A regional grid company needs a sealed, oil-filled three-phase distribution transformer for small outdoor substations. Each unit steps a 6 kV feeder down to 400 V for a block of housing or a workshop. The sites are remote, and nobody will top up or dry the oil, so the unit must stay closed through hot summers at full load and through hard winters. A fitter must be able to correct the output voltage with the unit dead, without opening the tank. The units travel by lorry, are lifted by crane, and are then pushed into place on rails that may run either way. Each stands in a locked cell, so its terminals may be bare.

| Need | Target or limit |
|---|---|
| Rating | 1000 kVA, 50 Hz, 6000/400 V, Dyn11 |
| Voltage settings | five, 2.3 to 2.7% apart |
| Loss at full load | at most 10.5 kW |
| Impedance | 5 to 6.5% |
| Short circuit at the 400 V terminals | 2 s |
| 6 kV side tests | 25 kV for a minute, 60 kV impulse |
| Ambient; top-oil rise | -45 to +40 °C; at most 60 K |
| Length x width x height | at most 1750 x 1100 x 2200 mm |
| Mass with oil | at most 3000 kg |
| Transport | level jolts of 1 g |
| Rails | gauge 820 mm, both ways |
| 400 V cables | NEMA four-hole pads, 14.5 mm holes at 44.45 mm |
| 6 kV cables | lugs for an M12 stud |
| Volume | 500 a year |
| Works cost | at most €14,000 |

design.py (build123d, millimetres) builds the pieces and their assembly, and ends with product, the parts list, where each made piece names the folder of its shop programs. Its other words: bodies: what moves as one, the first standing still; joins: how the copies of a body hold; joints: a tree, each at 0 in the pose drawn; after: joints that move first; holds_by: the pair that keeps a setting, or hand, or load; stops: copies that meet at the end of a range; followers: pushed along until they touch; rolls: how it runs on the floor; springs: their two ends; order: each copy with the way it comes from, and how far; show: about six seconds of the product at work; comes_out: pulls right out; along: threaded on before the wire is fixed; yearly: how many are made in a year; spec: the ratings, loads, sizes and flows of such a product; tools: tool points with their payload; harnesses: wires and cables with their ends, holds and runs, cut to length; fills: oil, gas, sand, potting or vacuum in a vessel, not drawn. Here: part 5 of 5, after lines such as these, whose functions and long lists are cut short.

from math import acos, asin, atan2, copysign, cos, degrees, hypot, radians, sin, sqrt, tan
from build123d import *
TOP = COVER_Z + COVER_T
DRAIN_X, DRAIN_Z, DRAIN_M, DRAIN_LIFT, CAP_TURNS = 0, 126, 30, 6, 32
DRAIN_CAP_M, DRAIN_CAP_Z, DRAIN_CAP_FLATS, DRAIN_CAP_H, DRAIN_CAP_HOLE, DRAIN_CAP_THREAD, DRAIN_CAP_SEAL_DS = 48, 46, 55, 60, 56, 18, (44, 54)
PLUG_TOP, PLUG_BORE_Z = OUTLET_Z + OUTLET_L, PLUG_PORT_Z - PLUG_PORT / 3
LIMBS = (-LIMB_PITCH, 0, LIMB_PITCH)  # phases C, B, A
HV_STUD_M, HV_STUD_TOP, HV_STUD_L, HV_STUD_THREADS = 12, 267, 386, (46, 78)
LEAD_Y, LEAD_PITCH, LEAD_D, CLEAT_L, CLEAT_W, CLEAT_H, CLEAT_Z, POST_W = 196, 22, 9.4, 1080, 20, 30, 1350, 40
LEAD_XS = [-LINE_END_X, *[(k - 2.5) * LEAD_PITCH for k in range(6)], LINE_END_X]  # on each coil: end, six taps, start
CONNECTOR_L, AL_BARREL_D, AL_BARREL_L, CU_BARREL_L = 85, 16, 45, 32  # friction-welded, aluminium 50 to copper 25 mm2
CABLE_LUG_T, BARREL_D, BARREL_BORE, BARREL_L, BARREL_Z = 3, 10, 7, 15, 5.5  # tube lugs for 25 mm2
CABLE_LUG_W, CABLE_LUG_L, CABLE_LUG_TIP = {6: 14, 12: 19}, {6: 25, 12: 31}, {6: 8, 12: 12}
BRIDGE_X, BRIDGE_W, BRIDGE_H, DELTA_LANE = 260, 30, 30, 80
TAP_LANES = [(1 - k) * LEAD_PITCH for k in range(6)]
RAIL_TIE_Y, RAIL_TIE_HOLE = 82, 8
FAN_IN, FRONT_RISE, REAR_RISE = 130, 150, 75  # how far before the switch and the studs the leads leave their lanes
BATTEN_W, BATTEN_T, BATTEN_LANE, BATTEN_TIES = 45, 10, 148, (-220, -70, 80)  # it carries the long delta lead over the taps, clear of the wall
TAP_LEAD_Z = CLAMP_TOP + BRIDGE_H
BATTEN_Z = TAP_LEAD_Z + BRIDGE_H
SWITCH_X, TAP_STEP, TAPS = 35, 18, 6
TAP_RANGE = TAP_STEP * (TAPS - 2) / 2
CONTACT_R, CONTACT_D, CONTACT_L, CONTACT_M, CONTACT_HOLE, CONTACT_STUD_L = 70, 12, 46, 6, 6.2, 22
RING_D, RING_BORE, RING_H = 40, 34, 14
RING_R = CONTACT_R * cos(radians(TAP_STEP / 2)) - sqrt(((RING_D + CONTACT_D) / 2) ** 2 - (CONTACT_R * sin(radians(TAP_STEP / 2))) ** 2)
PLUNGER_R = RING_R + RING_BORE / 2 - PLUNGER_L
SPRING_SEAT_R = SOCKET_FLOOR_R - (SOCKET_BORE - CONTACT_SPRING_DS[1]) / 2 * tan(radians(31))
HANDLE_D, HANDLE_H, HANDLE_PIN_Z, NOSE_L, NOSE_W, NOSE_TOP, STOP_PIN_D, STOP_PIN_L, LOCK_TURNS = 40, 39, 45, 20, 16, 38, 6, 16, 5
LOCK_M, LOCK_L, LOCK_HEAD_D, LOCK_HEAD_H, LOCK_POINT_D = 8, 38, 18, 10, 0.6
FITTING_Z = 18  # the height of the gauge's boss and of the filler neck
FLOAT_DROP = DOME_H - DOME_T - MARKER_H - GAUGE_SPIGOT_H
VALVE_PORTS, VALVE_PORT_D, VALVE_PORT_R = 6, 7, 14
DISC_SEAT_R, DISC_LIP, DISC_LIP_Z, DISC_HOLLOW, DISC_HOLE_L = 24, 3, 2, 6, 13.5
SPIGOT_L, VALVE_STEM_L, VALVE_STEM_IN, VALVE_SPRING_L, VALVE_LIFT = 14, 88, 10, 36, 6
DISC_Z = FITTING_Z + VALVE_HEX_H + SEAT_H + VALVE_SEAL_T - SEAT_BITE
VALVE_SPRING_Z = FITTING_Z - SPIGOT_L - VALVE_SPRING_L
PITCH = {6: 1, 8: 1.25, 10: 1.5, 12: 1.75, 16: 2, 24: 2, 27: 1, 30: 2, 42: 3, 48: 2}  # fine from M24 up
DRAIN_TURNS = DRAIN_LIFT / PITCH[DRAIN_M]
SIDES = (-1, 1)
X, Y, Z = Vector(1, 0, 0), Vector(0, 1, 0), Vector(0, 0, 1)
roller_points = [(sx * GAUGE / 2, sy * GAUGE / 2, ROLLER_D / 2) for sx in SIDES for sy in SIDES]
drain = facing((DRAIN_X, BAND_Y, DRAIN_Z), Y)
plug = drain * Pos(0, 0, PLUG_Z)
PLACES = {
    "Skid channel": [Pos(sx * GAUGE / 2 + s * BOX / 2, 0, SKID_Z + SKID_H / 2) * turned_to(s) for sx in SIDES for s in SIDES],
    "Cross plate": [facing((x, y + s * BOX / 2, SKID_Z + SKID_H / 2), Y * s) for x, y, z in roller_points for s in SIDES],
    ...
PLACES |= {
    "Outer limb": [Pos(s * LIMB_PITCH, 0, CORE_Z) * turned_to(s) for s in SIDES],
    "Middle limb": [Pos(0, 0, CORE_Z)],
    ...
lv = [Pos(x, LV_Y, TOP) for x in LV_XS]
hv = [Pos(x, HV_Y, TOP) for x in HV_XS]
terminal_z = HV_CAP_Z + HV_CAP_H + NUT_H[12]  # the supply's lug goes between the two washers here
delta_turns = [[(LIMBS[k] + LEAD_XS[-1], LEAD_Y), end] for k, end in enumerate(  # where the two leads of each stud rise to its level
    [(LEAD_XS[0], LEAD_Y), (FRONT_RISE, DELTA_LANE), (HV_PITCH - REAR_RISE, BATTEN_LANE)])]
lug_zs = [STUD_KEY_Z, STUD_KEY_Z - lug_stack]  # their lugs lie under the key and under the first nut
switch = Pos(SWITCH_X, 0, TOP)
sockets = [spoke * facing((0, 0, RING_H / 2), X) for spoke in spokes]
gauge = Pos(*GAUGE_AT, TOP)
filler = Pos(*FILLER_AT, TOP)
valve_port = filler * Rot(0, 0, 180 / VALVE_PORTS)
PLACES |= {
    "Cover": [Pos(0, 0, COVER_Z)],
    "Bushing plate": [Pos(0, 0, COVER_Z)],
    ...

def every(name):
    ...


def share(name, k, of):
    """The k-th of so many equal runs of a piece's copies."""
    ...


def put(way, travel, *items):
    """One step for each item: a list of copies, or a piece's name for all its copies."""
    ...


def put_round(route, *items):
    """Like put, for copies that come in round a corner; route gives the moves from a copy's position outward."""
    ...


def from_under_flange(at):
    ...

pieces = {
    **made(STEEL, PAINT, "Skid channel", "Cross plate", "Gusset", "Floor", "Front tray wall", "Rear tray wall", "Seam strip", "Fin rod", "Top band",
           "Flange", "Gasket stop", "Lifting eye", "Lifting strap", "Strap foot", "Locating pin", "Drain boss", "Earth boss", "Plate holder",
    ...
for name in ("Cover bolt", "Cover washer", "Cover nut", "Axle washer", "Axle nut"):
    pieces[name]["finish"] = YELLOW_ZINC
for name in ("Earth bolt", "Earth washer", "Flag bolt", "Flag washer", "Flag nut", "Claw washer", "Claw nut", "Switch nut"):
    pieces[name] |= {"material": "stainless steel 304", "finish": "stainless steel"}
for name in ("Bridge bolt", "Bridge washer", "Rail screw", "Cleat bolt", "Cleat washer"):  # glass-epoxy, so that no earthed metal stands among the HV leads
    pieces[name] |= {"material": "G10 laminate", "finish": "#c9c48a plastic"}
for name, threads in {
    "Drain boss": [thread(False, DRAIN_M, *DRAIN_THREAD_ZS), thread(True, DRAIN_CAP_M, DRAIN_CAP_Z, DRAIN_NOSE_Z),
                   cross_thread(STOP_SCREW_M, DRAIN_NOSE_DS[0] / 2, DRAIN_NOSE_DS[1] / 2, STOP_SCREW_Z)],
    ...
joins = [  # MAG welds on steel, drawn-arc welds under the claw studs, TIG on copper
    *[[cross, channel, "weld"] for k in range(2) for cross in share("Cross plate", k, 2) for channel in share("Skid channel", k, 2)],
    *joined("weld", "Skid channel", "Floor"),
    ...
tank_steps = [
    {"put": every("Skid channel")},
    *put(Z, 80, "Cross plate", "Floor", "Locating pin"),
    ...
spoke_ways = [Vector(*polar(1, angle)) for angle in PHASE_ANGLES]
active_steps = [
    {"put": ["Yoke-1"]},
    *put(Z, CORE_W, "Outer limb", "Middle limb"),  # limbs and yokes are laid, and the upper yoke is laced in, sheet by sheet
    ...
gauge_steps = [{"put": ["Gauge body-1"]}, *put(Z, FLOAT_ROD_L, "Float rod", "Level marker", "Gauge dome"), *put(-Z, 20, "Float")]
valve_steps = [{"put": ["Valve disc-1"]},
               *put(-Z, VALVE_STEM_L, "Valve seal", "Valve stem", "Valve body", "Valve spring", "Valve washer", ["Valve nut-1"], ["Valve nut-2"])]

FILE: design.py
order = [
    *tank_steps,
    *put(Z, 20, "Cover gasket"),
    {"group": "active part", "steps": active_steps},
    *put(Z, TOP, ["@active part"]),
    *put(Y, 40, "Bonding strap"),
    *put(Z, 60, share("Cover washer", 0, 2), "Cover bolt"),
    *put_round(from_under_flange, share("Cover washer", 1, 2), "Cover nut"),
    {"group": "gauge", "steps": gauge_steps},
    {"group": "valve", "steps": valve_steps},
    *put(Z, 130, "Gauge seal", ["@gauge"], "Filler seal", ["@valve"], "Pocket stopper", "Terminal flag"),
    *put(-X, 45, share("Flag washer", 0, 2), "Flag bolt"),
    *put(X, 20, share("Flag washer", 1, 2), "Flag nut"),
]

# Circuits. Supply: 6 kV, 96 A, three phases, on the HV studs. Output: 400 / 231 V, 1443 A, on the flags.
#   Delta, 56 A: each HV winding starts on its own stud and ends on the next one (A to B, B to C, C to A).
#   Taps, 56 A: six leads, from either side of the break in each HV winding in turn, to the fixed contacts; a ring bridges two neighbours.
#   Star, wound the other way round: start bars to the neutral bar; finish bars through phase bars and links to the stems.
#   Earth: core, earth strip, upper clamp, hangers, cover, bonding strap, tank, earth bolt.
PHASES = "CBA"
LEAD = "25 mm2 brown"  # copper rope in paper and a crepe sleeve; crimped to its connector on the bench, and to its lug once the joint tube is on
PHASE_AMPS = 55.6
lug_levels = [TOP + z - BARREL_Z for z in lug_zs]


def lead(name, phase, k, far_end, way, **holds):
    """A sleeved lead from the connector on the k-th tail of an HV winding, up through the cleats and along way to its terminal."""
    n = len(LEAD_XS) * phase + k
    connector = PLACES["Lead connector"][n]
    coil = {"on": f"HV winding-{phase + 1}", "drawn": f"Lead connector-{n + 1}", "by": "splice", "at": point(connector, CONNECTOR_L),
            "out": list(connector.z_axis.direction), "along": list(connector.z_axis.direction)}
    return {"name": name, "after": "Lead cleat-1", "ends": {"coil": coil, "far": far_end},
            "holds": {"cleat": {"by": "Lead cleat-1", "at": [LIMBS[phase] + LEAD_XS[k], LEAD_Y, CLEAT_Z], "along": list(Z)}, **holds},
            "runs": [{"via": ["coil", 0, "cleat", 0, *way, "far"], "dressed": True, "cover": "brown sleeve"}],
            "wires": [[name, "coil.1", "far.1", LEAD, PHASE_AMPS]]}


def in_lug(name, k, size, terminal):
    lug = PLACES[name][k]
    return {"on": terminal, "drawn": every(name)[k], "after": every(name)[k], "by": f"ring M{size}", "fitted_in_place": True,
            "at": point(lug * Pos(0, -CABLE_LUG_L[size]), BARREL_Z), "out": list(-lug.y_axis.direction), "row": list(lug.z_axis.direction)}


def bridge_hold(phase, y):
    return {"by": f"Lead bridge-{phase // 2 + 1}", "at": [(phase - 1) * BRIDGE_X, y, TAP_LEAD_Z], "along": list(X)}


def rail_hold(phase, x):
    return {"tie": f"Lead rail-{phase // 2 + 1}", "at": [x, RAIL_TIE_Y, TAP_LEAD_Z], "along": list(Y)}


def tap_lead(phase, k):
    """The six leads of a phase are drawn in one level; where those of phase A cross, the fitter lays them over one another"""
    n = TAPS * phase + k
    name, x, y, z = f"Tap {PHASES[phase]}{k + 1}", LIMBS[phase] + LEAD_XS[TAPS - k], TAP_LANES[k], TAP_LEAD_Z
    contact = in_lug("Tap lug", n, CONTACT_M, f"Fixed contact-{n + 1}")
    rise = [*contact["at"][:2], z]
    if phase == 1:
        return lead(name, phase, TAPS - k, contact, [[x, LEAD_Y, z], rise])
    way = [[x, LEAD_Y, z], "rail", 0, [x, y, z], "bridge", 0, [SWITCH_X + (phase - 1) * FAN_IN, y, z], rise]
    return lead(name, phase, TAPS - k, contact, way, rail=rail_hold(phase, x), bridge=bridge_hold(phase, y))


def on_stud(stud, seat):
    """The lug under a stud's key or under its first nut, and the point from which the lead comes."""
    return in_lug("Delta lug", 2 * stud + seat, HV_STUD_M, f"HV stud-{stud + 1}"), [*delta_turns[stud][seat], lug_levels[seat]]


def start_lead(phase):
    lug, turn = on_stud(phase, 0)
    return lead(f"Start {PHASES[phase]}", phase, TAPS + 1, lug, [turn])


def end_lead(phase):
    """B goes straight to its stud; C runs above the taps along the batten, A beside them through a bridge."""
    name, x, (lug, turn) = f"End {PHASES[phase]}", LIMBS[phase] + LEAD_XS[0], on_stud((phase - 1) % 3, 1)
    if phase == 1:
        return lead(name, phase, 0, lug, [turn])
    if phase == 2:
        way = [[x, LEAD_Y, TAP_LEAD_Z], [x, turn[1], TAP_LEAD_Z], "bridge", 0, [*turn[:2], TAP_LEAD_Z], turn]
        return lead(name, phase, 0, lug, way, bridge=bridge_hold(phase, DELTA_LANE))
    y, z = BATTEN_LANE, BATTEN_Z + BATTEN_T + LEAD_D / 2
    ties = {f"tie {k + 1}": {"tie": "Lead batten-1", "after": "Bridge bolt-4", "at": [at, y, z], "along": list(X)} for k, at in enumerate(BATTEN_TIES)}
    way = [[x, LEAD_Y, z], [LIMBS[phase], y, z], *[item for tie in ties for item in (tie, 0)], [turn[0], y, z], turn]
    return lead(name, phase, 0, lug, way, **ties)


def point(place, z=0):
    return list((place * Pos(0, 0, z)).position)


product = {
    "name": "Sealed three-phase oil distribution transformer, 1000 kVA, 6/0.4 kV",
    "yearly": 500,
    "pieces": pieces,
    "bodies": {
        "tank": ["Floor-1"],
        "rotor": ["Switch shaft-1", "Drive plate-1", "Tap handle-1", *every("Cross pin"), *every("Shaft O-ring"), *every("Contact spring")],
        "lock screw": ["Lock screw-1"],
        # Each ring also rolls over the contacts, and so turns against its plunger
        **{f"bridge {phase}": [f"Contact ring-{k + 1}", f"Contact plunger-{k + 1}"] for k, phase in enumerate(PHASES)},
        **{f"roller {k + 1}": [copy] for k, copy in enumerate(every("Roller"))},  # its axle and spacers are free to turn too
        "float": ["Float-1", "Float rod-1", "Level marker-1"],
        "relief disc": ["Valve disc-1", "Valve seal-1", "Valve stem-1", "Valve washer-1", *every("Valve nut")],
        "drain plug": ["Drain plug-1", "Drain seal-1", "Drain O-ring-1"],
        "drain cap": ["Drain cap-1"],
    },
    "joins": joins,
    "joints": [
        {"name": "tap", "type": "hinge", "on": "tank", "moves": "rotor", "at": point(switch), "axis": list(Z), "range": [-TAP_RANGE, TAP_RANGE],
         "after": {"lock": 360 * LOCK_TURNS}, "holds_by": ["Lock screw-1", "Index ring-1"]},
        {"name": "lock", "type": "screw", "on": "rotor", "moves": "lock screw", "at": point(PLACES["Lock screw"][0]), "axis": list(Z), "pitch": PITCH[LOCK_M],
         "range": [0, 360 * 30], "comes_out": True},
        *[{"name": f"contact {phase}", "type": "slide", "on": "rotor", "moves": f"bridge {phase}", "at": point(socket, PLUNGER_R), "axis": list(way),
           "range": [CONTACT_R - (CONTACT_D + RING_D) / 2 - RING_R - 0.2, 0]} for phase, socket, way in zip(PHASES, sockets, spoke_ways)],
        *[{"name": f"roller {k + 1}", "type": "hinge", "on": "tank", "moves": f"roller {k + 1}", "at": list(at), "axis": list(X)} for k, at in enumerate(roller_points)],
        {"name": "oil level", "type": "slide", "on": "tank", "moves": "float", "at": point(gauge, FITTING_Z), "axis": list(Z), "range": [-FLOAT_DROP, 0], "holds_by": "load"},
        {"name": "relief", "type": "slide", "on": "tank", "moves": "relief disc", "at": point(filler), "axis": list(Z), "range": [0, VALVE_LIFT], "holds_by": "load"},
        {"name": "drain", "type": "screw", "on": "tank", "moves": "drain plug", "at": point(plug), "axis": list(Y), "pitch": PITCH[DRAIN_M],
         "range": [0, 360 * DRAIN_TURNS], "after": {"cap": 360 * CAP_TURNS}},
        {"name": "cap", "type": "screw", "on": "tank", "moves": "drain cap", "at": point(drain, DRAIN_CAP_Z), "axis": list(Y), "pitch": PITCH[DRAIN_CAP_M],
         "range": [0, 360 * CAP_TURNS], "comes_out": True},
    ],
    "stops": [
        *[{"joint": "tap", "at": s * TAP_RANGE, "between": ["Tap handle-1", pin]} for s, pin in zip(SIDES, every("Stop pin"))],
        {"joint": "lock", "at": 0, "between": ["Lock screw-1", "Index ring-1"]},
        {"joint": "oil level", "at": 0, "between": ["Level marker-1", "Gauge dome-1"]},
        {"joint": "oil level", "at": -FLOAT_DROP, "between": ["Level marker-1", "Gauge body-1"]},
        {"joint": "relief", "at": 0, "between": ["Valve seal-1", "Valve body-1"]},
        {"joint": "relief", "at": VALVE_LIFT, "between": ["Valve washer-1", "Valve body-1"]},
        {"joint": "drain", "at": 0, "between": ["Drain plug-1", "Drain boss-1"]},
        {"joint": "drain", "at": 360 * DRAIN_TURNS, "between": ["Drain plug-1", "Stop screw-1"]},
        {"joint": "cap", "at": 0, "between": ["Drain cap-1", "Drain cap seal-1"]},
    ],
    "followers": [{"joint": f"contact {phase}", "between": [f"Contact ring-{k + 1}", *share("Fixed contact", k, 3)], "toward": 1} for k, phase in enumerate(PHASES)],
    "springs": [
        *[{"copy": f"Contact spring-{k + 1}", "from": ["rotor", point(socket, SPRING_SEAT_R)], "to": [f"bridge {PHASES[k]}", point(socket, PLUNGER_R)]}
          for k, socket in enumerate(sockets)],
        {"copy": "Valve spring-1", "from": ["relief disc", point(filler, VALVE_SPRING_Z)], "to": ["tank", point(filler, VALVE_SPRING_Z + VALVE_SPRING_L)]},
    ],
    "rolls": {"along": list(Y), "wheels": [[f"roller {k + 1}", copy] for k, copy in enumerate(every("Roller"))]},
    "harnesses": [*[tap_lead(phase, k) for phase in range(3) for k in range(TAPS)], *[make(phase) for phase in range(3) for make in (start_lead, end_lead)]],
    "fills": [{"in": "Floor-1", "of": "mineral oil", "litres": 675}],  # filled to the top at 45 C in a vacuum chamber, once the active part is dried
    "order": order,
    "show": [
        {"move": {"roll": -300}, "seconds": 1.2},
        {"move": {"lock": 360 * LOCK_TURNS}, "seconds": 0.6},
        {"move": {"tap": TAP_RANGE}, "seconds": 0.7},
        {"move": {"tap": -TAP_RANGE}, "seconds": 1.2},
        {"move": {"lock": 0}, "seconds": 0.6},
        {"move": {"relief": VALVE_LIFT}, "seconds": 0.4},
        {"move": {"relief": 0}, "seconds": 0.4},
        {"move": {"cap": 360 * CAP_TURNS}, "seconds": 0.6},
        {"move": {"drain": 360 * DRAIN_TURNS, "oil level": -FLOAT_DROP}, "seconds": 0.7},
    ],
    "spec": {
        "size": [1575, 980, 1975],
        "grams": 3080000,
        "volts": 6000, "amps": 1443, "hz": 50, "ka": 26, "bil_kv": 60, "watts_lost": 9500, "cooling": "ONAN", "ip": 0,  # IP00: the terminals are bare
        "use": "outdoor", "celsius": [-45, 100],
        "swap": {"pull": list(Z), "grip": "Lifting eye-1", "live": False, "tools": True},
        "loads": [{"on": "Lifting eye-1", "newtons": 7700, "way": list(Z)},  # a quarter of the whole
                  {"on": "Cover lug-1", "newtons": 9300, "way": list(Z)},  # half of the cover with the active part
                  {"in": "Floor-1", "bar": 0.3}],  # twice the valve's setting: the tank stays tight, though its fins then take a set
        "flows": [{"of": "oil", "bar": 0.45, "in": point(drain, 2), "out": point(plug, PLUG_TOP - 6),
                   "open": {"drain": 360 * DRAIN_TURNS, "cap": 360 * CAP_TURNS}, "shut": {"drain": 0, "cap": 0}},
                  {"of": "oil", "bar": 0.15, "in": point(valve_port * Pos(VALVE_PORT_R, 0), FITTING_Z - SPIGOT_L + 3), "out": point(valve_port * Pos(DISC_SEAT_R + 1, 0), DISC_Z - 1),
                   "open": {"relief": VALVE_LIFT}, "shut": {"relief": 0}}],
        "mates": [["LV stem-1", "bushing 1/2000"], ["Bushing plate-1", "tank hole 1/2000", point(lv[0]), list(Z)],
                  ["HV insulator-1", "bushing 24/250"], ["Cover-1", "tank hole 24/250", point(hv[0]), list(Z)],
                  ["Terminal flag-1", "NEMA pad 4"], ["Stud nut-4", "stud M12", point(hv[0], terminal_z), list(Z)]],
    },
}
